**Kick-off: six-axis arc welding robot arm**

Our dealers want a floor-mounted six-axis robot for MIG/MAG welding, with a hollow wrist, that small fabrication shops and training centres can order from the catalogue with feeder and torch. We plan 400 a year. The arm's parts, without feeder and torch, should cost under €7,000.

**What it must do**
- Reach 1,434 mm from the base axis to the wrist centre.
- Carry 6 kg at the tool face, with its centre of mass up to 80 mm ahead and 50 mm to the side, and repeat within ±0.1 mm.
- Carry a wire feeder of up to 15 kg on the arm.
- Turn at least ±150° at the base, at 220°/s or more. The three wrist axes need 250°/s.
- Get between fixture clamps: the forearm's last 350 mm before the wrist centre may be 200 mm wide at most.
- Weigh under 190 kg with feeder and torch, because customers set it up with a workshop hoist.

**What it must fit**
- Cell floor: four M16 bolts on a 270 mm square.
- Our cabinet: six servo axes of up to 1.5 kW, 24 V for brakes, multi-turn absolute encoders.
- Our torch: a mount with a 50 mm bore and six screws of M4 on a 62 mm circle. Its 16 mm cable runs inside the forearm and wrist. The cable ends in an 18 mm pin and must be exchangeable ready-made.

**Conditions**
- Spatter and fume, two shifts a day. Joints that need grease get it without being taken apart.
- 350 A at 60 % duty. Torch and feeder are live; the arm is earthed.
- ISO 10218-1. The arm holds its pose when power fails, and the three main axes have mechanical stops.

---

**What the stretched arm asks of each joint**

The shoulder is loaded most with the arm stretched out about level. I split the reach into 155 mm from base axis to shoulder, a 610 mm lower arm, and a forearm 640 mm long and 195 mm above the elbow axis: 155 + 610 + √(640² + 195²) = 1,434 mm.

My link estimates are 17 kg for the lower arm, 22 for the elbow, 9 for the forearm and 4 for the wrist, drives included. With a 15 kg feeder and the payload at its limit, the shoulder (J2) carries 9.81 × (17×0.30 + 22×0.69 + 9×1.08 + 4×1.32 + 15×0.55 + 6×1.46) ≈ 510 N m. With the forearm lowered some 20° further, the high-standing feeder swings outward and that becomes about 525. The elbow (J3) then carries about 140 N m.

At J5 the payload's centre lies √(180² + 50²) = 187 mm out, which gives 6 × 9.81 × 0.187 = 11 N m, and the wrist itself adds about 2. J6 sees 6 × 9.81 × 0.05 = 2.9 N m.

**Cables decide the joints**

The torch cable could hang outside the forearm, but the brief rules that out. So J4 and J6 must be hollow, and their motors stand beside the axis.

- **J4** needs only about 13 N m, yet gets a size 32 strain-wave unit rated 76 N m. Its 44 mm bore takes a sleeve of 36 mm bore for the torch cable and four wrist leads.
- **J6** has a 24 mm bore. A steel guide tube and a PTFE liner leave 19 mm for the 18 mm pin.
- **J1** is hollow too. Leads looped round the base would have to survive its ±170° in the open. Inside a 41 mm tube they only twist. The arm's 25 mm harness and the 16 mm welding cable lie in it side by side, and the J1 and J2 leads fill the gaps beside them. The harness is untaped there and 24 mm across, so 24 + 16 = 40 mm leaves 1 mm of play; the twist is to be tested.

**Motors and reducers**

Cost pushes for few types. One 1.5 kW motor serves J1 to J3, a 400 W motor J4, and one 100 W type J5 and J6.

| Axis | Ratio | Rated torque | Static need | Top speed |
|---|---|---|---|---|
| J1 | 32.54 × 72/20 = 117 | 440 N m | none | 256°/s |
| J2 | 145.61 | 550 | 525 | 160°/s |
| J3 | 101 | 245 | 140 | 296°/s |
| J4 | 50 × 48/30 = 80 | 68 | 13 | 294°/s |
| J5 | 80 × 20/16 = 100 | 15 | 13 | 294°/s |
| J6 | 50 × 20/16 = 62.5 | 10 | 2.9 | 427°/s |

J1 works against inertia, about 70 kg m² stretched. Its 1,225 N m peak gives 17 rad/s², so full speed takes 0.26 s.

J1 to J3 are cycloidal and the wrist is strain-wave, for low backlash. Their own bearings carry the links. At J1 the static tilting moment is about 640 N m, to be confirmed with the supplier. Only J5 has a second bearing, in the far fork.

J1's gears are module 2 in 16MnCr5. The 40 mm pinion runs at π × 0.040 × 5,000/60 = 10.5 m/s, so its flanks are ground after hardening. That work goes to a gear shop.

**A one-sided lower arm**

A yoke with two lower arms would be stiffer, but the second would stand where the J2 motor lies and need a bearing lined up with the reducer. I use one hollow arm on the far side. The forearm still lies in the plane of the base axis.

Twelve M10 screws join it to the J2 reducer through a 5 mm steel ring, which spreads their load on the aluminium. The joint slips at 12 × 38 kN × 0.15 × 0.044 m = 3,000 N m, against a peak of 1,300.

**Keeping the forearm under 200 mm**

A J6 motor in the wrist head would block the torch cable, or lie beside it and widen the head. Shafts running forward from the elbow would have to be nested tubes round the sleeve. Instead both small motors lie across the forearm's root, above the cable channel. Belts run down the outside of each fork: one to a flat J5 unit, two in series to a mitre pair for J6. With covers the forearm is 176 mm wide.

The price is that J5's motion turns J6, which the controller must cancel.

**Iron below, aluminium above**

Base and turret are ductile iron with 9 mm walls, where weight costs no torque. The links beyond the shoulder are A356-T6 with main walls of 6 to 8 mm. They hold over 20 kg of aluminium. In iron at the same walls they would add more than 30 kg at a mean of about 0.7 m, or 200 N m, and overload J2.

At 400 a year they are sand cast. A pressure die at, say, €80,000 would add €200 to each arm in its first year, and steel cores could not form these closed boxes. Sand casting asks for 1.5° of draft, 3 mm of machining stock and openings that carry the cores. The lower arm's hatches do that, then let in screws and harness.

Flat covers are laser-cut steel. Shafts, tubes and seats are turned.

**Live torch, live feeder, earthed arm**

The torch stands on a 9 mm laminate adapter, and each of its six screws lies in a laminate cup. The feeder stands on 4 mm laminate, with bushes round the screws that pass its bracket.

The bracket is 6 mm S355, folded and welded into a closed frame. I estimate 150 MPa and 0.2 mm of sway with 15 kg at full speed. Fatigue is not in this: so much stress at a weld, on every move, could crack it, so the welds' life has to be worked out.

**Stops and brakes**

Pins in polyurethane sleeves meet cast lugs 2° past the J2 and J3 ranges. J2's peak torque puts 1,300/0.109 = 11.9 kN on its 20 mm pin, 37 mm above the root: 560 MPa. J3's 16 mm pin is the more heavily stressed, at 670 MPa, of 750 for 42CrMo4. With the static 140 N m on the same side it reaches 820 and starts to yield, so it must grow to 18 mm, and the elbow's seat be checked for the stronger pin. J2's static load is at most about 400 N m at its stops, which brings its pin to 735 MPa. An overrun at speed bends the pin, which is then drawn out and renewed.

J1 is the hardest case: stretched and at full speed, the arm brings ½ × 70 × 4.47² = 700 J, and its motor's rotor (2 kg, 31 mm in radius) another ½ × 0.00096 × 524² ≈ 130 J, to a 20 mm pin that gives way at 750 × 20³/6 = 1,000 N m, so without the sleeve's share it would bend 0.83 rad, or 48°, and might break. J1's stop must be made to take these 830 J before release. Ending the range at the brief's ±150° would free up to 20° a side, or 62 mm at the pin, for a buffer that crushes. Its kind and stroke, and the load on lug and seat with the motor still pushing, have to be worked out; the model still has the 20 mm pin.

Every motor has a brake. J2's holds 12 × 145.61 = 1,750 N m.

**Assembly and service**

The turret goes on the base with its reducer, then the shoulder drive and lower arm. The elbow is built on the bench with J3 and J4. Forearm, wrist, belts and harness follow, then feeder and torch. Shims set the mitre mesh, and pins in reamed holes set each axis to zero.

J1 to J3 and the mitre gears have grease nipples. Those of J2 and J3 lie behind the arm's hatches. The encoder battery has its own lid outside the connector plate.

**Check against the brief**

- Reach: met, 1,434 mm.
- Payload: not shown. Estimated masses leave little at J2 (525 of 550 N m) and J5 (13 of 15). Cables and friction are not in these sums and have to be added; if J2 then exceeds 550, it needs a higher ratio, which helps up to its reducer's 600 N m, and J5 needs a larger reducer beyond 15. Both motors' load is to be measured with a 15 kg feeder.
- Repeatability: to be tested.
- 15 kg feeder: to be tested for stress and sway.
- Base: met, ±170° and 256°/s. Wrist: met, 294°/s at the slowest axis.
- Forearm width: met, 176 mm.
- Mass: 157.5 kg on the estimate with a 6 kg feeder. Added up link by link it comes nearer 168, or 177 with a feeder of 15 kg; to be weighed.
- Floor, cabinet and torch interfaces: met, with four M16 on a 270 mm square; 1.5 kW at most, 24 V brakes and multi-turn encoders; a 50 mm nose and six M4 on 62 mm. The tool face follows our torch, not ISO 9409-1, so other tools need an adapter.
- Ready-made torch cable: the pin passes. At J5's −130° the cable has only about 4 mm to spare, to be tested.
- Spatter and two shifts: to be tested, once the reducers' life is worked out from the duty.
- Greasing: met for J1 to J3 and the mitre gears. The strain-wave units have no nipples, so the life of their grease is to be confirmed with the supplier.
- 350 A at 60 % duty: the 70 mm² welding cable carries 350 × √0.6 = 271 A, of 355 in free air. Its heat inside tube and arm is to be tested, and the torch's duty confirmed.
- Insulation: to be tested. The mount screws' washers overlap the holes beneath by only 0.35 mm, so their tightening torque needs a trial.
- Holding without power: met on brake torque, most tightly at J5 with 0.32 × 100 = 32 N m against 13. Stops: fitted to all three axes, but missed at J1, whose pin is too weak to be relied on at full speed, and at J3 until its pin is 18 mm thick; all three are to be tested at that speed, with payload and a 15 kg feeder. ISO 10218-1: to be assessed.
- Cost: not costed; the parts have to be priced against the €7,000.

Other trade-offs: the connectors' levers have 9 mm between them, fifteen leads pack to 27 mm in a 28 mm clip, and a few milled edges that the cutter can't follow are filed before painting.

design.py (build123d, millimetres) builds the pieces and their assembly, and ends with product, the parts list, where each made piece names the folder of its shop programs. Its other words: bodies: what moves as one, the first standing still; joins: how the copies of a body hold; joints: a tree, each at 0 in the pose drawn; couples: gears, screws, belts and cables; cables: drawn only; order: each copy with the way it comes from, and how far; show: about six seconds of the product at work; stands: false if it is held, hung or bolted down; mounted: what a wall, door or bench holds; part_of: the larger machine; yearly: how many are made in a year; spec: the ratings, loads, sizes and flows of such a product; drives: what moves each axis; tools: tool points with their payload; unit: two parts of one bought reducer or screw. Part 1 of 5:

FILE: design.py
"""Six-axis arc welding robot with a hollow wrist: 1,434 mm reach, 6 kg payload, with wire feeder and MIG torch."""
import functools
import math
from bisect import bisect
from itertools import accumulate

from build123d import *


# ---- Axes ----
FLOOR_PLATE = 25  # the foot stands on the welding cell's steel plate, which takes the floor bolts; it is left undrawn
J2_X, J2_Z = 155, 450  # shoulder, ahead of J1 and above the foot's underside
ARM = 610  # J2 to J3
J4_UP = 195  # J3 to the J4 line
FOREARM = 640  # along the J4 line to the wrist centre
FLANGE_X = 100  # wrist centre to the tool face
J1_POSE, J2_POSE, J3_POSE, J5_POSE = 90, -12.5, 4, -70.5  # J2 counts forward, J3 and J5 upward
J2_RANGE, J3_RANGE = (-42, 155), (-80, 80)

# ---- Foundry and machine shop ----
STOCK = 3  # machining stock on castings
DRAFT = 1.5
LEAD = 0.5  # lead-in chamfer
EDGE_BREAK = 0.3  # on the milled edges of castings that a hand meets
FIT = 0.04  # comes off a pilot's diameter
PRESS, LIGHT_PRESS = 0.02, 0.01  # bearing seats over and under 25 mm: one ring is pressed to a shoulder, with retaining compound, and the other slides
FLOAT = 1  # end play of the sliding ring, where a reducer's own bearings locate the shaft
JIG_POINT = 118  # of the drill jigs' twist drills
PITCH = {3: 0.5, 4: 0.7, 5: 0.8, 6: 1, 8: 1.25, 10: 1.5, 12: 1.75, 16: 2}
TAP_DRILL = {3: 2.5, 4: 3.3, 5: 4.2, 6: 5, 8: 6.8, 10: 8.5, 12: 10.2}
TAP_DEPTH = {3: 8, 4: 10, 5: 12, 6: 14, 8: 18, 10: 21, 12: 24}
CLEARANCE = {3: 3.4, 4: 4.5, 5: 5.5, 6: 6.6, 8: 9, 10: 11, 16: 18}
COUNTERBORE = {3: 6.5, 4: 8, 5: 10, 6: 11, 8: 15, 10: 18, 16: 32}
HEAD = {3: (5.5, 2.5), 4: (7, 3), 5: (8.5, 4), 6: (10, 5), 8: (13, 6), 10: (16, 8), 16: (24, 14)}  # ISO 4762: diameter, key

UP, DOWN, NEAR, FAR, FRONT, REAR = (0, 0, 1), (0, 0, -1), (0, -1, 0), (0, 1, 0), (1, 0, 0), (-1, 0, 0)
ORIGIN, OVER = Location(), Rot(180, 0, 0)


def at(point, way):
    """A place on a face, with its z along that way."""
    return Location(Plane(point, FAR if way[0] else FRONT, way))


def circle_of(place, diameter, count, start=0):
    return [place * Rot(0, 0, start + 360 * k / count) * Pos(diameter / 2, 0, 0) for k in range(count)]


def radial(place, angle, radius, height):
    """A place on a drum round that place's z, looking outward."""
    return place * Rot(0, 0, angle) * at((radius, 0, height), FRONT)


def lifted(places, height):
    return [place * Pos(0, 0, height) for place in places]


def flipped(places, depth=0):
    """The other mouths of holes that are so deep."""
    return [place * Pos(0, 0, -depth) * OVER for place in places]


def polar(radius, angle):
    return radius * math.cos(math.radians(angle)), radius * math.sin(math.radians(angle))


def rounded(*corners):
    """An anticlockwise outline of (x, y, radius) corners, as the circles that it runs round; hollow ones have a negative radius."""
    circles = []
    for k, (x, y, radius) in enumerate(corners):
        a, b = ((Vector(*corners[i % len(corners)][:2]) - Vector(x, y)).normalized() for i in (k - 1, k + 1))
        centre = Vector(x, y) + (a + b) * (radius / abs(a.cross(b).Z))
        circles.append((centre.X, centre.Y, math.copysign(radius, b.cross(a).Z)))
    return circles


def oblong(x0, x1, y0, y1, radius):
    return rounded((x0, y0, radius), (x1, y0, radius), (x1, y1, radius), (x0, y1, radius))


def tangents(circles, inset=0):
    """The straight runs of such an outline."""
    runs = []
    for (x0, y0, r0), (x1, y1, r1) in zip(circles, circles[1:] + circles[:1]):
        way = math.atan2(y1 - y0, x1 - x0) + math.asin((r0 - r1) / math.hypot(x1 - x0, y1 - y0))
        out = Vector(math.sin(way), -math.cos(way))
        runs.append((Vector(x0, y0) + out * (r0 - inset), Vector(x1, y1) + out * (r1 - inset)))
    return runs


def contour(circles, inset=0):
    runs, edges = tangents(circles, inset), []
    for (a, b), (c, _) in zip(runs, runs[1:] + runs[:1]):
        edges += [Edge.make_line(a, b), Edge.make_tangent_arc(b, b - a, c)]
    return Wire(edges)


def on_rim(circles, inset, *points):
    """The spots nearest to these points that lie so far inside an outline."""
    rim = contour(circles, inset)
    return [tuple(rim.closest_points(Vector(point))[0])[:2] for point in points]


def slab(circles, plane, height, back=0, inset=0, edge=0, draft=DRAFT):
    """An outline drawn out of its plane by height, and backward by back, with draft both ways and rounded edges."""
    solid = Solid.make_loft([contour(circles, inset + abs(z) * math.tan(math.radians(draft))).moved(Pos(0, 0, z)) for z in sorted({-back, 0, height})], ruled=True)
    if not draft:
        solid = Solid.extrude(Face(contour(circles, inset).moved(Pos(0, 0, -back))), (0, 0, back + height))
    if edge:
        rims = solid.edges().group_by(Axis.Z)
        solid = solid.fillet(edge, [*(rims[-1] if height else []), *(rims[0] if back else [])])
    return solid.moved(Location(plane))


def side(y):
    """The plane of side outlines (x, z) at that y; it looks to the near side."""
    return Plane.XZ.offset(-y)


def turned(section):
    """A half section of (r, z) or (r, z, corner radius), turned about z."""
    with BuildPart() as part:
        with BuildSketch(Plane.XZ) as half:
            with BuildLine():
                Polyline(*[point[:2] for point in section], close=True)
            make_face()
            for r, z, radius in (point for point in section if len(point) > 2):
                fillet(half.vertices().sort_by_distance((r, z, 0))[0], radius)
        revolve(axis=Axis.Z)
    return part.part


def eased(section, size=LEAD):
    """An anticlockwise half section with a lead-in on every square outside corner that has room for one."""
    points = []
    for before, point, after in zip(section[-1:] + section[:-1], section, section[1:] + section[:1]):
        a, b = Vector(before) - Vector(point), Vector(after) - Vector(point)
        if point[0] and b.cross(a).Z > 0 and abs(a.dot(b)) < 1e-6 and min(a.length, b.length) > 2.8 * size:
            points += [tuple(Vector(point) + way.normalized() * size)[:2] for way in (a, b)]
        else:
            points.append(point)
    return points


def rod(diameter, low, high, bore=0):
    return turned([(bore / 2, low), (diameter / 2, low), (diameter / 2, high), (bore / 2, high)])


def post(diameter, height, edge=2, draft=DRAFT):
    """A round boss or pocket with draft, standing on z = 0."""
    top = diameter / 2 - height * math.tan(math.radians(draft))
    return turned([(0, 0), (diameter / 2, 0), (top, height, edge), (0, height)])


def block(x0, x1, y0, y1, z0, z1):
    return Solid.make_box(x1 - x0, y1 - y0, z1 - z0, Plane((x0, y0, z0)))


def hexagon(across, low, high):
    return Solid.extrude(Face(Wire.make_polygon([(*polar(across / math.sqrt(3), 30 + 60 * k), low) for k in range(6)])), (0, 0, high - low))


def put(solid, places, mode=Mode.ADD):
    add([place * solid for place in places], mode=mode)


def drilled(places, diameter, depth, above=STOCK + 1):
    put(rod(diameter, -depth, above), places, Mode.SUBTRACT)


def tapped(places, size, depth=None):
    """Blind threads: the tap drill goes three pitches further, and ends in its point."""
    depth, core = depth or TAP_DEPTH[size], TAP_DRILL[size] / 2
    floor = depth + 3 * PITCH[size]
    put(turned([(0, 1), (size / 2, 1), (size / 2, -depth), (core, -depth), (core, -floor), (0, -floor - core * math.tan(math.radians(20)))]), places, Mode.SUBTRACT)


def reamed(places, diameter, depth, point=140):
    """Blind holes for pins; they end in the drill's point."""
    put(turned([(0, 1), (diameter / 2, 1), (diameter / 2, -depth), (0, -depth - diameter / 2 / math.tan(math.radians(point / 2)))]), places, Mode.SUBTRACT)


def dowel_hole(pin):
    """Diameter and depth in the link that the pin slips into."""
    return pin[0], pin[1] / 2 + 1


def counterbored(places, size, grip, above):
    """Screw holes; the places are the seats of the heads."""
    head, shank = COUNTERBORE[size] / 2, CLEARANCE[size] / 2
    put(turned([(0, above), (head, above), (head, 0), (shank, 0), (shank, -grip - 1), (0, -grip - 1)]), places, Mode.SUBTRACT)


def lead_ins(steps):
    """The steps of a bore that have room for a lead-in: diameter, depth of the mouth, width of the ledge, length."""
    before = [(999, 0), *steps]
    return [(d, top, (wider - d) / 2, depth - top) for (wider, top), (d, depth) in zip(before, steps) if wider - d >= 8 and depth - top >= 3]


def bored(place, steps, faced=0, above=STOCK + 1):
    """A stepped bore of (diameter, depth); its mouth is faced to a diameter."""
    section, top = [(0, above)] + ([(faced / 2, above), (faced / 2, 0)] if faced else [(steps[0][0] / 2 + LEAD, above)]), 0
    for diameter, depth in steps:
        led = any(diameter == step[0] for step in lead_ins(steps))
        section += [(diameter / 2 + LEAD, -top), (diameter / 2, -top - LEAD)] if led else [(diameter / 2, -top)]
        section.append((diameter / 2, -depth))
        top = depth
    put(turned(section + [(0, -top)]), [place], Mode.SUBTRACT)


def faced(place, circles=None, above=STOCK + 1, inset=0):
    """Takes the stock off a face: within an outline, or all that stands above it."""
    put(slab(circles or oblong(-900, 900, -900, 900, 10), Plane.XY, above, inset=inset, draft=0), [place], Mode.SUBTRACT)


def section(x, y0, y1, z0, z1, fullness, mid):
    """An outline across x, widest at mid: an ellipse at fullness 2, nearly square at 6. Both halves lean in by the draft."""
    y, half, edges = (y0 + y1) / 2, (y1 - y0) / 2, []
    for high in (z1 - mid, z0 - mid):
        lean = min(math.tan(math.radians(DRAFT)) * abs(high), 0.6 * half) * min(fullness - 2, 1)
        turns = [k * math.pi / 400 for k in range(401)]
        rise = [abs(math.sin(t)) ** (2 / fullness) if 0 < k < 400 else 0 for k, t in enumerate(turns)]
        fine = [Vector(x, y + (half - lean * r) * math.copysign(abs(math.cos(t)) ** (2 / fullness), math.cos(t)), mid + high * r) for t, r in zip(turns, rise)]
        run = [0, *accumulate((b - a).length for a, b in zip(fine, fine[1:]))]
        spots = [(bisect(run, s := run[-1] * k / 12) - 1, s) for k in range(1, 12)]
        points = [fine[0], *(fine[i] + (fine[i + 1] - fine[i]) * ((s - run[i]) / (run[i + 1] - run[i])) for i, s in spots), fine[-1]]
        ways = [Vector(0, -lean, way * high).normalized() * (run[-1] / 12) for way in (1, -1)]
        edges.append(Edge.make_spline(points, ways, parameters=list(range(13)), scale=False))
    return Wire(edges)


def barrel_end(row, depth):
    """Rows that close an end like the barrel of a joint."""
    x, y0, y1, z0, z1, fullness, mid = row
    y, rows = (y0 + y1) / 2, []
    for f in (0.12, 0.2, 0.3, 0.4, 0.5, 0.6, 0.7, 0.8, 0.87, 0.93, 0.97, 0.99, 1):
        g = 1 - (1 - f) ** 4 * 1.3
        rows.append((x + depth * (1 - math.sqrt(1 - f * f)), y + (y0 - y) * f, y + (y1 - y) * f, mid + (z0 - mid) * g, mid + (z1 - mid) * g, fullness, mid))
    return rows


def even(rows, count):
    """Rows at even steps, on curves that pass through the given ones and never overshoot them."""
    steps = [math.hypot(b[0] - a[0], max(abs(v - u) for u, v in zip(a[1:5], b[1:5]))) for a, b in zip(rows, rows[1:])]
    rates = [[(v - u) / h for u, v in zip(a, b)] for a, b, h in zip(rows, rows[1:], steps)]
    slopes = [rates[0], *([2 * p * q / (p + q) if p * q > 0 else 0 for p, q in zip(a, b)] for a, b in zip(rates, rates[1:])), rates[-1]]
    out = []
    for i in range(count):
        s, k = i * sum(steps) / (count - 1), 0
        while k < len(steps) - 1 and s > steps[k]:
            s, k = s - steps[k], k + 1
        t, h = s / steps[k], steps[k]
        out.append([(1 + 2 * t) * (1 - t) ** 2 * a + t * (1 - t) ** 2 * h * p + t * t * (3 - 2 * t) * b + t * t * (t - 1) * h * q for a, b, p, q in zip(rows[k], rows[k + 1], slopes[k], slopes[k + 1])])
    return out


def sculpted(rows, mid, count, wall=0, barrels=None):
    """A smooth upright body through rows of (z, rear x, front x, near y, far y, fullness), parted at y = mid; with wall, the room inside it."""
    rows = [(*row, mid) for row in rows]
    if wall:
        pairs = [(rows[max(k - 1, 0)], rows[min(k + 1, len(rows) - 1)]) for k in range(len(rows))]
        rows = [(r[0], *(r[i] + wall * math.hypot(1, (b[i] - a[i]) / (b[0] - a[0])) * (1 if i % 2 else -1) for i in range(1, 5)), *r[5:]) for r, (a, b) in zip(rows, pairs)]
    if barrels:
        low, high = (radius - wall for radius in barrels)
        rows = barrel_end((rows[0][0] - low, *rows[0][1:]), low) + rows[1:-1] + barrel_end((rows[-1][0] + high, *rows[-1][1:]), -high)[::-1]
    return Solid.make_loft([Plane((0, 0, 0), UP, FAR) * section(*row) for row in even(rows, count)])


# ---- Servo motors; z = 0 is the flange's face, the shaft points to -z, the plugs to +x ----
LARGE = dict(side=130, flange=14, pilot=110, pilot_h=5, pcd=145, shaft=22, shoulder=7, out=38, key=6, length=165)  # J1 to J3
MEDIUM = dict(side=60, flange=7, pilot=50, pilot_h=3, pcd=70, shaft=14, shoulder=4, out=32, key=5, length=108)  # J4
SMALL = dict(side=40, flange=6, pilot=30, pilot_h=2.5, pcd=46, shaft=8, shoulder=3, out=25, key=0, length=96)  # J5 and J6
LARGE_FINS, LARGE_BELL, LARGE_CAP, LARGE_CAP_D, MEDIUM_FRONT = 128, 146, 138, 76, 52
TERMINAL_X, TERMINAL_Z, ENCODER_X, ENCODER_Z, PLUG_L = 84, 112, 41, 156, 16
LARGE_BOLTS = circle_of(Pos(0, 0, LARGE_CAP), 132, 4, 60) + circle_of(Pos(0, 0, LARGE_BELL), 92, 4, 32)
LARGE_PLUGS = [at((TERMINAL_X, 0, TERMINAL_Z), FRONT), at((ENCODER_X, 0, ENCODER_Z), FRONT)]
MEDIUM_PLUGS, SMALL_PLUGS, PLUG_H = (62, 100), (62, 86), 9  # power and encoder, along the motor
MEDIUM_COVER_SCREW = at((4, -MEDIUM["side"] / 2, 86), NEAR)
FLAT = 0.5  # depth of a set screw's flat

# ---- Reducers; z = 0 is the flange's seat, out the output face, back the end that lies in the bore; stub: the input's outer end; pin: the dowels in case and output ----
LARGE_PIN, SMALL_PIN = (5, 16), (3, 8)  # pressed half way into the reducer; they clock it in both links
DIAMOND_LAND, DIAMOND_ANGLE = 0.2, 30  # both are diamond pins; their lands, a fifth of the diameter wide, face along the bolt circle, so they give 0.1 toward and away from the pilot
J1_UNIT = dict(od=222, flange=(0, 22), pcd=202, count=8, screw=10, body=182, back=18, out=50, out_d=150, out_pcd=120, out_count=9, out_screw=10, bore=48, core=92, tip=47, stub=(92, 5), ratio=32.54, pin=LARGE_PIN, pin_pcd=120)
J2_UNIT = dict(od=183, flange=(0, 18), pcd=168, count=16, screw=8, body=151, back=24, out=45, out_d=130, out_pcd=88, out_count=12, out_screw=10, bore=26, core=30, tip=8, stub=(38, 34), ratio=145.61, pin=LARGE_PIN, pin_pcd=110)
J3_UNIT = dict(od=133, flange=(0, 16), pcd=122, count=16, screw=5, body=110, back=18, out=45, out_d=94, out_pcd=68, out_count=12, out_screw=8, bore=26, core=30, tip=8, stub=(38, 40), ratio=101, pin=LARGE_PIN, pin_pcd=80)
J4_UNIT = dict(od=136, flange=(0, 11), pcd=126, count=12, screw=4, body=115, back=32, out=25, out_d=97, out_pcd=65, out_count=6, out_screw=6, bore=44, core=54, tip=22, stub=(82, 8), ratio=50, pin=LARGE_PIN, pin_pcd=80)
J5_UNIT = dict(od=79, flange=(-6, 0), pcd=71, count=8, screw=3, body=62, back=6, out=19, out_d=44, out_pcd=23, out_count=6, out_screw=4, bore=8, core=14, tip=12, stub=(8, 20), ratio=80, pin=SMALL_PIN, pin_pcd=34)
J6_UNIT = dict(od=80, flange=(0, 6), pcd=72, count=8, screw=3, body=62, back=26, out=17, out_d=52, out_pcd=37, out_count=8, out_screw=3, bore=24, core=30, tip=14, stub=(32, 15), ratio=50, pin=SMALL_PIN, pin_pcd=37)
PILOT = 3  # depth of the recess that takes a reducer's output

# ---- Seals, stops, zero marks and harness clips ----
CORD, CORD_DEPTH, CORD_ROOM, CORD_Z = 2.5, 2, 3.4, -8  # O-rings are squeezed by a fifth; CORD_Z places those on the reducers' pilots
MOTOR_RECESS, CARRIER_RING, DECK_RING = (LARGE["pilot"] + 2 * CORD_ROOM, CORD_DEPTH), 36, 100
GASKET_T, GASKET_GAP, TIGHT = 1.5, 1.2, 0.3  # gaskets are squeezed by a fifth; rubber lips, rims and plugs are at least so much over size
OUTLET_SIZE, OUTLET_DEPTH = 8, 13  # each grease chamber has a nipple at one end and a plugged outlet at the other
# The stop pins are tough, not hard: peak torque stresses J2's to 560 MPa and J3's to 670, of 750. An overrun at full speed bends one above its thicker shank, at 1,000 N m (J3's at 510),
# which puts 200 MPa on an iron seat, 110 on the elbow's and under 100 on the arm's lugs. The shank is a slip fit: with its set screw slackened, the pin is pulled out by hand and renewed
STOP_D, J3_STOP_D, STOP_SHANK, STOP_CONE, STOP_DEPTH, STOP_H, STOP_BOSS = 20, 16, 25, 5, 50, 46, 44
STOP_GROOVE, STOP_SCREW, STOP_SCREW_L = (22, -36, 8), 6, 12  # the set screw bears on the groove's floor: diameter, place, width
BUFFER_D, J1_BUFFER_D, OVERRUN = 34, 28, 2  # polyurethane sleeves; the arm's lugs meet them so many degrees past the ranges
ZERO_HOLE = (4, 4)  # each axis has a reamed hole in both its links; at zero, pins set in them stand in line and take a slotted gauge
CLIP_D, BASE_CLIP_D, WELD_CABLE, CLIP_W, CLIP_T, CLIP_REACH, CLIP_SPACER = 25, 28, 16, 15, 2, 9, 20  # CLIP_REACH: from the harness to the screw
TERMINAL_T, SERRATED, BOND_THREAD = 0.8, (6.4, 11, 0.7), 10  # earth terminals lie on bare metal, under serrated washers


def case_holes(seat, unit):
    return circle_of(seat, unit["pcd"], unit["count"], 180 / unit["count"])


def output_holes(face, unit):
    return circle_of(face, unit["out_pcd"], unit["out_count"], 30 if unit is J5_UNIT else 0)


def case_dowel(seat, unit):
    return seat * Pos(unit["pcd"] / 2, 0)


def output_dowel(seat, unit):
    """Between two screws of the output, looking out of the driven link."""
    return seat * Rot(0, 0, 0 if unit is J5_UNIT else 180 / unit["out_count"]) * Pos(unit["pin_pcd"] / 2, 0, unit["out"]) * OVER


def stop_section(diameter):
    shank = (STOP_SHANK - FIT) / 2
    return eased([(0, -STOP_DEPTH), (shank, -STOP_DEPTH), (shank, -STOP_CONE), (diameter / 2, 0), (diameter / 2, STOP_H), (0, STOP_H)], 1)


def stop_screw(stop, angle, wall=0):
    """On the line of a stop pin's set screw, so far outside the pin's seat."""
    return radial(stop, angle, STOP_SHANK / 2 + wall, STOP_GROOVE[1] + STOP_GROOVE[2] / 2)


def motor_holes(face, motor):
    return circle_of(face, motor["pcd"], 2 if motor is SMALL else 4, 45)


# ---- Base ----
FOOT, FOOT_T, FOOT_BOLTS, DATUM_W, DATUM_Y = 330, 24, 270, 84, -162
DRUM_D, DRUM_H, IRON = 318, 163, 9
DECK_Z, DECK_T, DECK_D, DECK_UNDER_D, DRAIN_D = 70, 16, 180, 172, 9  # seat of the J1 carrier
BOX_HALF, BOX_Y, BOX_H = 112, 250, 133  # connector box on the far side
BOX_HEAD_HALF, BOX_HEAD_Y, BOX_HEAD_H, BOX_STOCK = 142, 196, 150, 5  # its head
BOX_WINDOW, BOX_HEAD_ROOM = oblong(-120, 120, -54, 54, 5), oblong(-130, 130, 206, BOX_Y - 19, 10)
TUBE_D, TUBE_BORE, TUBE_L, TUBE_FLANGE, TUBE_FLANGE_T, TUBE_PCD = 45, 41, 138, 76, 5, 62  # J1 cable tube
FLOOR_SEATS = [at((x, y, FOOT_T - 2), UP) for x in (-FOOT_BOLTS / 2, FOOT_BOLTS / 2) for y in (-FOOT_BOLTS / 2, FOOT_BOLTS / 2)]
DECK, DECK_UNDER = at((0, 0, DECK_Z + PILOT), UP), at((0, 0, DECK_Z - DECK_T), DOWN)
BASE_DRAINS = circle_of(DECK_UNDER, 240, 4, 45)
TUBE_HOLES = circle_of(DECK_UNDER, TUBE_PCD, 4, 45)
TUBE_SEAT, TUBE_THREAD = [(TUBE_D + 2 * CORD_ROOM, CORD_DEPTH), (TUBE_D, DECK_T + 1)], 8.5
DECK_SEAT = [(J1_UNIT["out_d"], PILOT), (DECK_RING + 2 * CORD, PILOT + CORD_DEPTH)]
J1_STOP, BASE_CLIP, BASE_WEB_T = at((0, 177, BOX_H - 1), UP), at((-BASE_CLIP_D / 2 - CLIP_REACH, 120, DECK_Z - DECK_T + 2), DOWN), 10
J1_STOP_SCREW = (90, 8.5)  # reached through the box's window: angle and wall
BOX_FACE = at((0, BOX_Y, BOX_HEAD_H / 2), FAR)
BASE_WELD_CLIP = at((36, 120, DECK_Z - DECK_T + 2), DOWN)
DECK_PORT, BASE_BOND = (DECK_UNDER * Rot(0, 0, 220) * Pos(radius, 0) for radius in (46, 76))  # J1's grease goes in under the reducer; earth screw
BOX_WALL = 12.3
J1_NIPPLE = at((-111.3, 178, 30), REAR) * Rot(1.1, 0, 0)  # in the box's side; a line leads from there to the deck
BASE_ZERO = radial(ORIGIN, 45, 156.7, 155)

# ---- Connector plate and battery board ----
PLATE, PLATE_T = oblong(-135, 135, -69, 69, 6), 4
PLATE_SPOTS = [Pos(x, y) for x in (-127, -42, 42, 127) for y in (-62, 62)]
SOCKET_X, SOCKET_PITCH, SOCKET_CUT = -50, 66, oblong(-43, 43, -17.5, 17.5, 2)  # size 16B panel housings, EN 175301-801: 57 wide over their levers' pivots, and 140 long with the levers swung down
SOCKETS, LEVER_PIVOT, LEVER_HALF, LEVER_T = [Pos(SOCKET_X, way * SOCKET_PITCH / 2) for way in (1, -1)], (30, 14), 28.5, 2
SOCKET_SPOTS = [Pos(x, y) for x in (-51.5, 51.5) for y in (-16, 16)]
WELD_SPOT, GAS_SPOT, EARTH_SPOT, WELD_THREAD, GAS_THREAD = Pos(50, 8), Pos(60, -36), Pos(32, -42), 16, 12
WELD_STUD, WELD_HOLE, WELD_KEY, SHELL_D, SHELL_H, SPIGOT_L, COLLAR_T = 43, 26, 4, 38, 18, 8, 8  # two insulating halves keep the socket's stud 5 mm from the plate and its nut 8
WELD_NUT_T, WELD_WASHER, WELD_SPRING = 8, (17, 30, 3), (16.2, 27.4, 3.5)  # the cable's lug is clamped between two brass nuts, so that no plastic carries its contact pressure
PALM_D, PALM_T, BARREL_OD, BARREL_L, BARREL_OFF = 28, 4.5, 19, 30, 27  # the lug's barrel is bent square to its palm
BOARD_X, BOARD_W, BOARD_L, BOARD_T, STANDOFF_D, STANDOFF_L = 107, 26, 84, 1.6, 4.2, 10
BOARD_SPOTS = [Pos(x, y) for x in (-9, 9) for y in (-38, 38)]
BOARD_PLUG, CELL_Y, PEG_D = (0, 36.5), -5, 2.64
CELL_PEGS = [Pos(way * 6, CELL_Y + way * 23.25) for way in (1, -1)]  # of an AA cell's holder
LID_X, LID, LID_H, LID_WALL, LID_EAR_T = 102, oblong(-21, 21, -46, 46, 4), 30, 2, 2.5  # the board stands outside the plate, under a lid of its own
LID_SPOTS, BATTERY_LEAD, BATTERY_HOLE = [Pos(0, y) for y in (-52, 52)], Pos(88.5, 28), 6

# ---- Turret ----
SKIRT_Z, FLOOR_Z, RIM_Z, NOTCH_Z, NOTCH_X = 166, 180, 272, 250, -25
HORN = [(SKIRT_Z, -161, 161, -161, 161, 2), (205, -161, 164, -161, 161, 2), (250, -158, 176, -160, 156, 2.05), (305, -120, 194, -148, 124, 2.2),
        (345, -60, 208, -124, 76, 2.4), (395, 20, 226, -76, 50, 2.6)]
HORN_CUT = rounded((-260, RIM_Z + STOCK, 5), (NOTCH_X, RIM_Z + STOCK, 2), (NOTCH_X, NOTCH_Z, 6), (20, NOTCH_Z, 30), (250, 404, 5), (250, 560, 5), (-260, 560, 5))  # the rim, from the side
BULGE_Z = 188  # underside of the tub's rear bulge
BULGE_LOW = rounded((-36, 158, 12), (-122, 144, 40), (-202, 56, 90), (-202, -56, 90), (-122, -144, 40), (-36, -158, 12))
BULGE_TOP = rounded((-36, 158, 12), (-148, 142, 40), (-225, 56, 90), (-225, -56, 90), (-148, -142, 40), (-36, -158, 12))
EAR_R, EAR_PAD, EAR_HOLE, EAR_MOUTH, MOTOR_Y, SEAT_Y = 94, 168, 104, 146, -15, 50  # the ear lies between the motor's flange and the reducer's
NECK, NECK_WEB = [(J2_X, J2_Z, EAR_R), (75, 184, 12), (132, 184, 12)], 9
NECK_POCKET = rounded((40, 196, 8), (140, 196, 12), (150, 250, 20), (160, 322, 14), (40, 366, 8))
NECK_NOTCH = rounded((30, 196, 8), (90, 196, 14), (90, 345, 50), (58, 392, 10), (30, 392, 8))
PAD_X, PAD_Y, PAD_W, PAD_T, PAD_ZS, PAD_TOPS = 45, 165, 26, 40, (194, 243), (RIM_Z - 8, 257)  # two strips for the shipping bracket
TUB_BOSS_X, TUB_BOSS_Y, TUB_BOSS_D, TUB_COVER_X, TUB_COVER_T, TUB_COVER_BACK = -160, 120, 26, -84, 3, 1
EYES = [at((-42, -143, RIM_Z), UP), at((86, 114, 282), UP)]  # the slings are padded at the arm, and a third leg steadies the elbow by its top bosses
EYE_SWING = 58  # room to screw the far one in
J1_MODULE, J1_PINION_TEETH, J1_GEAR_TEETH, J1_MOTOR_ANGLE, BACKLASH = 2, 20, 72, 94, 0.08
J1_FLANK_STOCK = 0.1  # the pair runs at 10.5 m/s, so a gear shop grinds its flanks after hardening; this shop can't, and its hob is written to the finished size
J1_MOTOR_X, J1_MOTOR_Y = polar(J1_MODULE * (J1_PINION_TEETH + J1_GEAR_TEETH) / 2, J1_MOTOR_ANGLE)
ROOF_Z, ROOF_T, GEAR_CASE_D = 188, 22, 236  # gear case
J1_MOTOR, J1_OUTLET, J1_MOTOR_THREAD = at((J1_MOTOR_X, J1_MOTOR_Y, ROOF_Z), UP), at((44, -22, ROOF_Z), UP), 13
J1_PAD = oblong(-74, 60, -46, 260, 25)
J1_SEAT = at((0, 0, DECK_Z + J1_UNIT["out"]), DOWN)
LARGE_BEARING, J1_SEAL = (60, 78, 10), (45, 62, 8)
J1_CHAMBER = [(J1_UNIT["body"], 20), (170, 46), (LARGE_BEARING[1], 56 + FLOAT), (J1_SEAL[1], 65), (TUBE_D + 3, 72)]
PINION_POCKET = [MOTOR_RECESS, (LARGE["pilot"], 6), (52, 49)]
TUB_DRAINS = circle_of(at((0, 0, SKIRT_Z), DOWN), 270, 4, 50)
TUB_SPOTS = on_rim(BULGE_TOP, 8, (-217, 0), *[(x, way * y) for way in (-1, 1) for x, y in ((-209, 48), (-183, 91), (-92, 143))])
TUB_HOLES = [at((x, y, RIM_Z), UP) for x, y in TUB_SPOTS]
TUB_BOSS_HOLES = [at((TUB_BOSS_X, y, RIM_Z), UP) for y in (-TUB_BOSS_Y, TUB_BOSS_Y)]
PAD_HOLES = [at((x, -PAD_Y, z), NEAR) for x in (-PAD_X, PAD_X) for z in PAD_ZS]
J2_MOTOR, J2_SEAT = at((J2_X, MOTOR_Y, J2_Z), NEAR), at((J2_X, SEAT_Y, J2_Z), FAR)
J2_BORE = [(J2_UNIT["body"], J2_UNIT["back"] + 2), (LARGE["pilot"], SEAT_Y - MOTOR_Y + STOCK + 1)]
J2_STOP_R, J3_STOP_R = 109, 84
J2_STOP = at((J2_X, SEAT_Y, J2_Z - J2_STOP_R), FAR)
J2_STOP_SCREW, J2_STOP_SUNK = (23, 39), 25  # from the neck's front: angle and wall, and the plain length of its hole
J2_OUTLET, J2_OUTLET_WALL = at((J2_X - EAR_R, 8, J2_Z), REAR), EAR_R - LARGE["pilot"] / 2
TURRET_ZEROS = [radial(ORIGIN, 45 + J1_POSE, 163, 173), radial(J2_SEAT, 0, 93.2, -20)]  # J1 and J2


def neck_face(y, z):
    """A place on the drafted rear face of the turret's neck, with its x upward."""
    lean = math.tan(math.radians(DRAFT))
    top, foot = (Vector(point.X, y, point.Y) for point in tangents(NECK, y * lean)[0])
    rise = (top - foot).normalized()
    return Location(Plane(foot + rise * ((z - foot.Z) / rise.Z), rise, (-rise.Z, lean, rise.X)))


NECK_CLIP = neck_face(24, 396)

# ---- J1 gears ----
GEAR_Z, GEAR_PCD, GEAR_GRIP, GEAR_FACE, PINION_L, KEYWAY_R, PINION_WASHER = 141, 80, 12, 16, 32, 13.8, (6.6, 28, 3)
GEAR_R, PINION_R = (J1_MODULE * (teeth + 2) / 2 for teeth in (J1_GEAR_TEETH, J1_PINION_TEETH))
GEAR_LOW, GEAR_HUB, GEAR_HUB_R = 6, (25, 35), (LARGE_BEARING[0] + PRESS) / 2
GEAR_SECTION = eased([(24, 2), (46, 2), (46, 0), (52, 0), (52, GEAR_LOW), (GEAR_R, GEAR_LOW), (GEAR_R, GEAR_LOW + GEAR_FACE), (33, GEAR_LOW + GEAR_FACE), (33, GEAR_HUB[0]), (GEAR_HUB_R, GEAR_HUB[0]), (GEAR_HUB_R, GEAR_HUB[1]), (24, GEAR_HUB[1])])
GEAR_SEATS = circle_of(Pos(0, 0, 2 + GEAR_GRIP), GEAR_PCD, 6)
PINION_SECTION = eased([(11, 0), (PINION_R, 0), (PINION_R, GEAR_FACE), (17, GEAR_FACE), (17, PINION_L), (11, PINION_L)])
TUBE_SECTION = eased([(TUBE_BORE / 2 + 4, -TUBE_FLANGE_T), (TUBE_FLANGE / 2, -TUBE_FLANGE_T), (TUBE_FLANGE / 2, 0), ((TUBE_D - FIT) / 2, 0), ((TUBE_D - FIT) / 2, TUBE_L - LEAD), ((TUBE_D - FIT) / 2 - LEAD, TUBE_L),
                      (TUBE_BORE / 2 + 0.7, TUBE_L), (TUBE_BORE / 2, TUBE_L - 4), (TUBE_BORE / 2, 4 - TUBE_FLANGE_T)])  # both mouths are flared for the cables

# ---- Lower arm; z runs from J2 to J3 ----
ARM_PARTING, ARM_WALL, ARM_FACE, HUB_Y, HATCH_Y = 138, 8, SEAT_Y + J2_UNIT["out"] - PILOT, 113, 183  # widths
ARM_ROWS = [(0, -90, 88, 98, 182, 5), (56, -104, 68, 98, 182, 4.5), (88, -108, 48, 98, 182, 4), (126, -108, 26, 98, 181, 3.5), (166, -107, 6, 97, 180, 3.2), (210, -107, -4, 97, 179, 3),
            (300, -108, -5, 97, 178, 3), (400, -106, -2, 97, 176, 3), (450, -100, 7, 97, 175, 3), (497, -89, 21, 97, 174, 3.3), (545, -79, 42, 98, 174, 4), (ARM, -70, 70, 98, 174, 5)]
ARM_HUBS = (88, 70)
ARM_RIB = rounded((-62, 110, 6), (-36, 110, 6), (-42, 230, 400), (-35, 380, 400), (-12, 510, 6), (-41, 510, 6), (-61, 385, 400), (-66, 230, 400))
ARM_PADS = [rounded((-70, 60, 8), (4, 60, 8), (0, 119, 8), (-70, 123, 8)), [(-36, 518, 17), (-18, 522, 15)]]
HATCHES, HATCH_RIM, HATCH_T = [[(0, 0, 70), (-40, 112, 40)], [(-32, 510, 38), (0, ARM, 59)]], 13, 2  # for screws and harness
HATCH_SPOTS = [[tuple(contour(hatch, 6.5).position_at((k + 0.5) / 6))[:2] for k in range(6)] for hatch in HATCHES]
HATCH_HOLES = [[at((x, HATCH_Y, z), FAR) for x, z in spots] for spots in HATCH_SPOTS]
WELD_ENTRIES, WELD_ENTRY_D = [(-35, 10), (-29, ARM - 20)], 20  # the welding cable passes each hatch in a grommet of its own
LUG_R, LUG_Y, LUG_BACK, LUG_ROOT_Y = 13, 78, 18, 98  # each lug is drawn out behind the face that meets the buffer, and stands on a wider root
J2_LUG, J3_LUG = (OVERRUN + math.degrees(math.asin((LUG_R + BUFFER_D / 2) / radius)) for radius in (J2_STOP_R, J3_STOP_R))
ARM_LUGS = [(0, J2_STOP_R, 180 - J2_RANGE[1] - J2_LUG, -1), (0, J2_STOP_R, 180 - J2_RANGE[0] + J2_LUG, 1),
            (ARM, J3_STOP_R, 90 - J3_RANGE[1] - J3_LUG, -1), (ARM, J3_STOP_R, 90 - J3_RANGE[0] + J3_LUG, 1)]  # hub, radius, angle and the side of its back
ARM_PAD_HOLES, ARM_PAD_T = [at((x, ARM_FACE - 2, z), NEAR) for x, z in ((-30, 107), (-55, 102), (-31, 514))], 24
ARM_CLIPS = [flipped([hole], ARM_PAD_T)[0] * Rot(0, 0, angle) for hole, angle in zip(ARM_PAD_HOLES[1:], (-20, 15))]
ARM_GATE = at((0, ARM_PARTING, -90), DOWN)
J2_HUB, J3_HUB = at((0, ARM_FACE, 0), NEAR), at((0, ARM_FACE, ARM), NEAR)
J2_WEB, J3_WEB = at((0, HUB_Y, 0), FAR), at((0, HUB_Y, ARM), FAR)
HUB_RIM, HUB_RECESS = 18, (CARRIER_RING + 2 * CORD, PILOT + CORD_DEPTH)
J2_CARRIER, J3_CARRIER = at((0, SEAT_Y, 0), FAR), at((0, SEAT_Y, ARM), FAR)
ARM_DOWELS = [output_dowel(J2_CARRIER, J2_UNIT), output_dowel(J3_CARRIER, J3_UNIT)]
LOAD_RING_W, LOAD_RING_T = 20, 5  # steel rings spread the carrier screws' 38 and 24 kN to about 100 MPa on the casting; J2 then slips at 3,000 N m and J3 at 1,450
ARM_BOND = J2_WEB * Pos(0, 19)  # earth screw
ARM_ZEROS = [radial(J2_WEB, 0, 88, 12), radial(J3_WEB, -60, 69.7, 12)]  # J2 and J3

# ---- Toothed belts, HTD 5M, 9 wide; pulleys by their teeth ----
BELT_PITCH, BELT_W, BELT_LAND, BELT_BACK, PULLEY_FACE, PULLEY_RIM, PULLEY_HUB = 5, 9, 0.57, 1.17, 10, 1, 7
GROOVE_W, GROOVE_DEPTH = 3.2, 2.2
J4_BELT, J5_BELT, J6_BELT, J6_LAST_BELT = (30, 48, 84), (16, 20, 150), (16, 20, 70), (20, 20, 72)  # driving pulley, driven pulley, belt
PULLEY_L, PULLEY_MIDDLE = PULLEY_FACE + 2 * PULLEY_RIM + PULLEY_HUB, PULLEY_HUB + PULLEY_RIM + PULLEY_FACE / 2


def pitch_radius(teeth):
    return teeth * BELT_PITCH / (2 * math.pi)


def centres(small, large, teeth):
    """The distance between two pulleys that a belt of so many teeth sets."""
    free = (teeth - (small + large) / 2) * BELT_PITCH
    return (free + math.sqrt(free ** 2 - 8 * (pitch_radius(large) - pitch_radius(small)) ** 2)) / 4


# ---- Elbow; the origin lies on J3, x runs along the forearm ----
ALU = 7
BARREL_R, BARREL_REAR, BARREL_FRONT, LOBE_R, LOBE_T = 75, 105, 260, 46, 12
J4_MOTOR_Y = -centres(*J4_BELT)
ELBOW_HALF, POCKET_Y, BRACKET_X, ELBOW_HOLE = 45, -60, -76, 90  # widths
ELBOW_NECK = rounded((10, -72, 16), (52, -72, 30), (248, 121, 30), (248, 190, 16), (116, 190, 16), (116, 116, 6), (76, 116, 12), (76, 50, 12), (10, 40, 16))
ELBOW_ROOM = rounded((88, 10, 8), (112, 2, 10), (226, 116, 14), (205, 170, 10), (130, 170, 10), (126, 109, 12), (84, 109, 6))
ELBOW_BOX = rounded((-70, -70, 14), (50, -74, 14), (79, -44, 20), (79, 89, 10), (12, 90, 6), (2, 96, 6), (-53, 96, 6), (-62, 42, 6), (-79, 41, 6), (-79, -50, 6))
ELBOW_POCKET, J3_PAD = rounded((-69, -110, 12), (70, -110, 12), (70, 82, 18), (-69, 82, 12)), oblong(-67, 67, -84, 67, 10)
BRACKET_PAD = oblong(BRACKET_X - STOCK, -50, -52, 36, 6)
TOP_BOSS_XS, TOP_BOSS_Z, TOP_BOSS_Y = (127, 196), 282, 22
GLAND_X, GLAND_Z, GLAND_D, GLAND_HOLE, GLAND_PCD, GLAND_T, GROMMET_D, GROMMET_BORE = 123, 54, 66, 43, 55, 2, 36, 26
J4_SEAT_X = 240
J3_MOTOR, J3_SEAT, J3_STOP = at((0, MOTOR_Y, 0), NEAR), at((0, SEAT_Y, 0), FAR), at((J3_STOP_R, SEAT_Y, 0), FAR)
J3_STOP_SCREW = (45, 15.5)  # from the neck's underside: angle and wall
J3_MOTOR_SEAT, J3_OUTLET, J3_OUTLET_WALL = [MOTOR_RECESS, (LARGE["pilot"], 7)], at((0, 4, -72), DOWN), 28
GLANDS = [at((GLAND_X, way[1] * (ELBOW_HALF + 1), GLAND_Z), way) for way in (NEAR, FAR)]
GLAND_SPOTS = circle_of(ORIGIN, GLAND_PCD, 6, 30)
J4_MOUTH, J4_SEAT, J4_BACK = at((BARREL_FRONT, 0, J4_UP), FRONT), at((J4_SEAT_X, 0, J4_UP), FRONT), at((BARREL_REAR, 0, J4_UP), REAR)
J4_BORE = [(J4_UNIT["od"] + 2, BARREL_FRONT - J4_SEAT_X), (J4_UNIT["body"], 54)]
J4_REAR_BORE = [(LARGE_BEARING[1], 20)]  # the bearing's outer ring, whose load stands still, floats in it
J4_MOTOR, TENSION = at((BARREL_REAR + LOBE_T, J4_MOTOR_Y, J4_UP), FRONT), 1.5  # belts are tensioned by so much each way
MOTOR_SEAT_Y = -78  # the lobe's front is milled as far as this
BELT_CASE = [(0, 0, BARREL_R), (J4_MOTOR_Y, 0, LOBE_R)]  # (y, z) about the J4 line
CAP_L, CAP_WALL, CAP_END, CAP_GRIP, CAP_NOTCH = 53, 4, 9, 22, 12  # J4 belt cover
CAP_SPOTS = [Pos(x, y) for x, y in on_rim(BELT_CASE, 6, (69, 0), (14, 67), (14, -67), (-72, 48), (-72, -48), (-152, 0))]
TOP_HOLES = [at((x, y, TOP_BOSS_Z), UP) for x in TOP_BOSS_XS for y in (-TOP_BOSS_Y, TOP_BOSS_Y)]
BRACKET_HOLES, BRACKET_THREAD = [at((BRACKET_X, y, z), REAR) for y in (-6, 26) for z in (-42, 22)], 16
LEAD_HOLE, LEAD_HOLE_D, LEAD_PITCH, WRIST_LEADS, FEEDER_LEAD = at((76, 26, 84), REAR), 24, 10, (6, 5), 6  # the wrist's power and encoder leads and the feeder's leave the neck here
HOSE_D, UNION_SPOT, UNION_THREAD, UNION_IN, UNION_OUT = 6, Pos(0, 52), 8, 14, 16  # the gas comes out by a union in the belt cover, under the J4 line
HOSE_HOLE, HOSE_WALL = 8, 22  # in the barrel's rear wall
J4_ZERO_ANGLE = 206
ELBOW_ZEROS = [radial(J4_MOUTH, J4_ZERO_ANGLE, BARREL_R, -5), radial(J3_SEAT, -60, 68.8, -22)]  # J4's pins stay in
NUT_BAR_HALF, NUT_BAR_R, NUT_BAR_T = polar(MEDIUM["pcd"] / 2, 45)[0], 5, 5  # two tapped bars let the J4 motor be slid with the cover on
NUT_BAR_SPOTS = [Pos(way * NUT_BAR_HALF, 0) for way in (-1, 1)]

# ---- J4 drive ----
DRIVE_X, DRIVE_L, DRIVE_PCD, DRIVE_FLANGE_PCD, DRIVE_FLANGE_T, DRIVE_BORE, J4_PULLEY_GRIP = 100, 100, 52.5, 73, 6, 45, 15
DRIVE_RING = (6, 6 + LARGE_BEARING[2])  # the belt's pull runs round the bearing's inner ring, so it is pressed on the ground steel journal here, between a shoulder and the pulley's hub
DRIVE_JOURNAL = [(30 - FIT / 4, 0), (30 - FIT / 4, DRIVE_RING[0] - 1), (GEAR_HUB_R, DRIVE_RING[0]), (GEAR_HUB_R, DRIVE_RING[1])]
DRIVE_SECTION = eased([(DRIVE_BORE / 2, 0), *DRIVE_JOURNAL, (32, DRIVE_RING[1]), (32, DRIVE_L - DRIVE_FLANGE_T), (41, DRIVE_L - DRIVE_FLANGE_T), (41, DRIVE_L), (25 - FIT / 2, DRIVE_L), (25 - FIT / 2, DRIVE_L + 2), (DRIVE_BORE / 2, DRIVE_L + 2)])
DRIVE_WAIST = (51, 22, 68)  # keeps the inertia low, and takes a split plate behind the shoulder while the bearing is pressed on: diameter, place, width
DRIVE_HOLES, DRIVE_SEATS = circle_of(OVER, DRIVE_PCD, 6), circle_of(Pos(0, 0, DRIVE_L - DRIVE_FLANGE_T) * OVER, DRIVE_FLANGE_PCD, 6, 30)
J4_PULLEY_R, J4_PULLEY_FACE = pitch_radius(J4_BELT[1]) - BELT_LAND, PULLEY_FACE + 2 * PULLEY_RIM
J4_PULLEY_SECTION = eased([(DRIVE_BORE / 2, 0), (J4_PULLEY_R, 0), (J4_PULLEY_R, J4_PULLEY_FACE), (32.5, J4_PULLEY_FACE), (32.5, J4_PULLEY_GRIP + DRIVE_RING[0]), (30, J4_PULLEY_GRIP + DRIVE_RING[0]), (30, J4_PULLEY_GRIP), (DRIVE_BORE / 2, J4_PULLEY_GRIP)])
SLEEVE_D, SLEEVE_BORE, SLEEVE_L, SLEEVE_FLANGE, SLEEVE_T = 42, 36, 226, 62, 4
SLEEVE_SECTION = eased([(SLEEVE_BORE / 2, -SLEEVE_L), (SLEEVE_D / 2 - 0.05, -SLEEVE_L), (SLEEVE_D / 2 - 0.05, 0), (SLEEVE_FLANGE / 2, 0), (SLEEVE_FLANGE / 2, SLEEVE_T), (SLEEVE_BORE / 2, SLEEVE_T)], 1)
SLEEVE_SPOTS = circle_of(ORIGIN, 52, 4, 45)

# ---- Forearm; the origin lies on the J4 line above J3 ----
ROOT_X, ROOT_HOLE, ROOT_SEAT_D, BUSH_L = BARREL_FRONT + 2, 46, 76, 12
FORK_IN, FORK_FLOOR, FORK_OUT, COVER_Y, COVER_WALL = 47, 53, 76, 88, 4  # widths
COVER = [(286, 10, 18), (310, 12, 22), (372, -42, -57), (390, -185, -200), (638, 3, 56), (385, -16, 120), (312, 62, 42)]
COVER_RIM, COVER_BOSS, COVER_TOP = 6, 6, 103.5
COVER_SPOTS = on_rim(COVER, COVER_RIM, (316, 98), (416, 94), (516, 76), (612, 58), (688, -6), (591, -33), (487, 0), (386, 21), (301, -3), (275, 41))
COVER_GRIP = COVER_Y - COVER_WALL - FORK_OUT - GASKET_GAP
ARCH_X, ARCH_Z, ARCH_R, FORK_TAB = 420, -170, 176, oblong(680, 703, -8, 20, 4)
FORK_KEEL, KEEL_BOSS = rounded((400, 9, 4), (596, -46, 6), (606, -20, 4), (410, 30, 4)), [(466, -9, 6), (480, -13, 6)]
CHANNEL_X, CHANNEL_TOP, BRIDGE_X = 281, 39, 446  # way of the torch cable under the motors' room
MOTOR_ROOM, LEAD_SLOT = rounded((293, 44, 3), (438, 44, 3), (438, 90, 6), (385, 98, 20), (293, 96, 6)), oblong(335, 371, -43, 43, 8)
ROOM_FLOOR_T, BAY_STOCK = 5, 2
WRIST_MOTOR_Z = 68
J6_RUN = centres(*J6_BELT) + centres(*J6_LAST_BELT)
J5_SLOPE, J6_SLOPE = (math.degrees(math.asin(WRIST_MOTOR_Z / run)) for run in (centres(*J5_BELT), J6_RUN))
J5_MOTOR = at((FOREARM - polar(centres(*J5_BELT), J5_SLOPE)[0], -FORK_FLOOR, WRIST_MOTOR_Z), NEAR)
J6_MOTOR = at((FOREARM - polar(J6_RUN, J6_SLOPE)[0], FORK_FLOOR, WRIST_MOTOR_Z), FAR) * Rot(0, 0, 180)
J5_SEAT, SUPPORT_SEAT = at((FOREARM, -FORK_FLOOR, 0), NEAR), at((FOREARM, FORK_FLOOR, 0), FAR)
IDLER = SUPPORT_SEAT * Rot(0, 0, J6_SLOPE) * Pos(-centres(*J6_LAST_BELT), 0)
MOTOR_WINDOW = oblong(-22, 31, -22, 22, 4)
MOTOR_PLATE, MOTOR_PLATE_T = [(-29, -10, 6), (4, -33, 6), (40, 0, 6), (17, 15, 6), (-17, 15, 6)], 4
MOTOR_PLATE_SPOTS = [Pos(-28, -10), Pos(4, -32), Pos(38, 0)]
IDLER_D, IDLER_T, IDLER_SPOTS = 64, 4, circle_of(ORIGIN, 52, 3)

SUPPORT_D, SUPPORT_OD, SUPPORT_T, SUPPORT_BEARING, SUPPORT_SPOTS = 74, 89, 4, (30, 42, 7), circle_of(ORIGIN, 81, 4, 45)
ROOT, ROOT_SEAT = at((ROOT_X, 0, 0), REAR), at((CHANNEL_X - STOCK, 0, 0), FRONT)
FORK_DRAIN_D, FORK_DRAINS = 6, [[at((x, way[1] * FORK_FLOOR, z), way) for x, z in ((300, 14), (474, 58), (571, 15))] for way in (NEAR, FAR)]
COVER_HOLES = [[at((x, way[1] * FORK_OUT, z), way) for x, z in COVER_SPOTS] for way in (NEAR, FAR)]
J4_OUTPUT, J5_OUTPUT = at((J4_SEAT_X, 0, 0), FRONT), at((0, -FORK_FLOOR, 0), FAR)
FOREARM_ZEROS = [radial(ROOT_SEAT, J4_ZERO_ANGLE, BARREL_R, -11), at((FOREARM, 56, 60), UP)]  # J4

# ---- J6 idler and J5 support ----
IDLER_BEARING, IDLER_Z, TWIN_L, TWIN_R = (8, 16, 5), 6, 2 * PULLEY_FACE + PULLEY_RIM, pitch_radius(J6_BELT[1]) - BELT_LAND
IDLER_SECTION = eased([(0, 0), (IDLER_D / 2, 0), (IDLER_D / 2, IDLER_T), (5, IDLER_T), (5, IDLER_Z), (4, IDLER_Z), (4, 29.5), (0, 29.5)])
IDLER_GROOVE = (7.6, IDLER_Z + TWIN_L, 0.9)  # DIN 471 for 8: diameter, place, width
TWIN_SEAT, SUPPORT_SEAT_R = (IDLER_BEARING[1] - LIGHT_PRESS) / 2, (SUPPORT_BEARING[1] - PRESS) / 2
TWIN_SECTION = eased([(TWIN_SEAT, 0), (TWIN_R, 0), (TWIN_R, TWIN_L), (TWIN_SEAT, TWIN_L), (TWIN_SEAT, TWIN_L - 5), (7, TWIN_L - 5), (7, 5), (TWIN_SEAT, 5)])  # no flanges: each belt is guided by its other pulley
SUPPORT_SECTION = eased([(SUPPORT_SEAT_R, -4), ((SUPPORT_D - FIT) / 2, -4), ((SUPPORT_D - FIT) / 2, 0), (SUPPORT_OD / 2, 0), (SUPPORT_OD / 2, SUPPORT_T), (26, SUPPORT_T), (26, 6), (19, 6), (19, 4), (SUPPORT_SEAT_R, 4)])

# ---- Wrist; the origin is the wrist centre, x runs along J6 ----
WRIST_HALF, HEAD_R, HEAD_REAR, HEAD_FRONT, CHEEK_R = 45, 62, 42, 94, 42
SLOT_HALF, SLOT_X, GUARD = 14, 14, 6  # slot for the torch cable and the wall to the gears
J6_SEAT_X, TRUNNION_Y, TRUNNION_PILOT, TRUNNION_OD, TRUNNION_T = 68, 39, 53, 72, 5
SEAL_CAP_D, SEAL_CAP_T, CAP_LEDGE, GUIDE_D, GUIDE_BORE = 32, 3, 2.5, 23, 20
SHIM_T = 0.5  # one shim under the trunnion's flange and one behind the mitre wheel, each chosen from 0.3 to 0.8 at assembly, set the gears' cone distances and so their backlash
GUIDE_SEAL, SHAFT_SEAL = (22, 28, 4), (12, 18, 3)  # with the cap and the trunnion's O-ring they close the mitre gears' grease chamber
GUIDE_STEPS = [GUIDE_SEAL[1:], (GUIDE_SEAL[0] + 2, GUARD + 1)]  # the seal lies full depth in its seat, and the grease presses it on a shoulder
GUIDE_SEAT, WRIST_NIPPLE, WRIST_OUTLET, WRIST_WALL = at((SLOT_X + GUARD, 0, 0), FRONT), at((24, 0, CHEEK_R), UP), at((24, 0, -CHEEK_R), DOWN), 15
J6_MOUTH, J6_SEAT, J6_OUT = (at((x, 0, 0), FRONT) for x in (HEAD_FRONT, J6_SEAT_X, J6_SEAT_X + J6_UNIT["out"]))
J6_BORE = [(J6_UNIT["od"] + 1, HEAD_FRONT - J6_SEAT_X), (J6_UNIT["body"], 53), (55, HEAD_FRONT - SLOT_X - GUARD)]
NEAR_CHEEK, FAR_CHEEK, TRUNNION = at((0, -WRIST_HALF, 0), NEAR), at((0, WRIST_HALF, 0), FAR), at((0, TRUNNION_Y, 0), FAR)
TRUNNION_FLOOR = TRUNNION * Pos(0, 0, -SHIM_T)
J5_OUT_Y, J5_GRIP = FORK_FLOOR - J5_UNIT["out"], 14
NEAR_BORE = [(J5_UNIT["body"] + 2, WRIST_HALF - J5_OUT_Y - PILOT), (J5_UNIT["out_d"], WRIST_HALF - J5_OUT_Y)]
FAR_BORE = [(TRUNNION_OD + 1, WRIST_HALF - TRUNNION_Y + SHIM_T), (TRUNNION_PILOT, WRIST_HALF - SLOT_HALF - GUARD), (SEAL_CAP_D, WRIST_HALF - SLOT_HALF - CAP_LEDGE), (26, WRIST_HALF - SLOT_HALF + 1)]
J5_OUT_SEATS = output_holes(at((0, J5_GRIP - J5_OUT_Y, 0), FAR), J5_UNIT)
TRUNNION_SPOTS = circle_of(ORIGIN, 63, 4, 45)
FRONT_SPOTS, FRONT_T = [Pos(y, z) for y in (-26, 26) for z in (-46, 46)], 3
WRIST_ZEROS = [at((0, 30, 41.2), UP), radial(J6_MOUTH, 90, HEAD_R, -8)]  # J5, and J6, whose partner is the tool flange's dowel

# ---- Wrist drive ----
PINION_BEARING = (12, 21, 5)
TRUNNION_SEAT, JOURNAL_R = (PINION_BEARING[1] - LIGHT_PRESS) / 2, (SUPPORT_BEARING[0] - FIT / 4) / 2
TRUNNION_SECTION = eased([(TRUNNION_SEAT, -9), ((TRUNNION_PILOT - FIT) / 2, -9), ((TRUNNION_PILOT - FIT) / 2, 0), (TRUNNION_OD / 2, 0), (TRUNNION_OD / 2, TRUNNION_T), (17, TRUNNION_T), (17, 11 - FLOAT),
                          (JOURNAL_R, 11 - FLOAT), (JOURNAL_R, 19), (TRUNNION_SEAT, 19), (TRUNNION_SEAT, 14), (SHAFT_SEAL[1] / 2, 14), (SHAFT_SEAL[1] / 2, -4), (TRUNNION_SEAT, -4)])
TRUNNION_GROOVE = (TRUNNION_PILOT - 2 * CORD_DEPTH, -6, 3)  # for its O-ring: diameter, place, width
MITRE_MODULE, MITRE_TEETH, MITRE_FRONT, MITRE_TIP, MITRE_ROOT = 2, 25, SLOT_X + GUARD + 1, 1.7, 2.2  # a bought pair with ground stub teeth, for 9.3 m/s at J6's top speed; z runs from the cones' apex
MITRE_CONE = MITRE_MODULE * MITRE_TEETH / math.sqrt(2)
MITRE_HEEL = ((MITRE_CONE + MITRE_TIP) / math.sqrt(2), (MITRE_CONE - MITRE_TIP) / math.sqrt(2))
MITRE_TOE = (MITRE_HEEL[0] * MITRE_FRONT / MITRE_HEEL[1], MITRE_FRONT)
MITRE_BACK, WHEEL_BORE, WHEEL_SCREW_Z, SHAFT_END, SHAFT_FLAT = 28, J6_UNIT["stub"][0] + FIT, 35, 81, 63
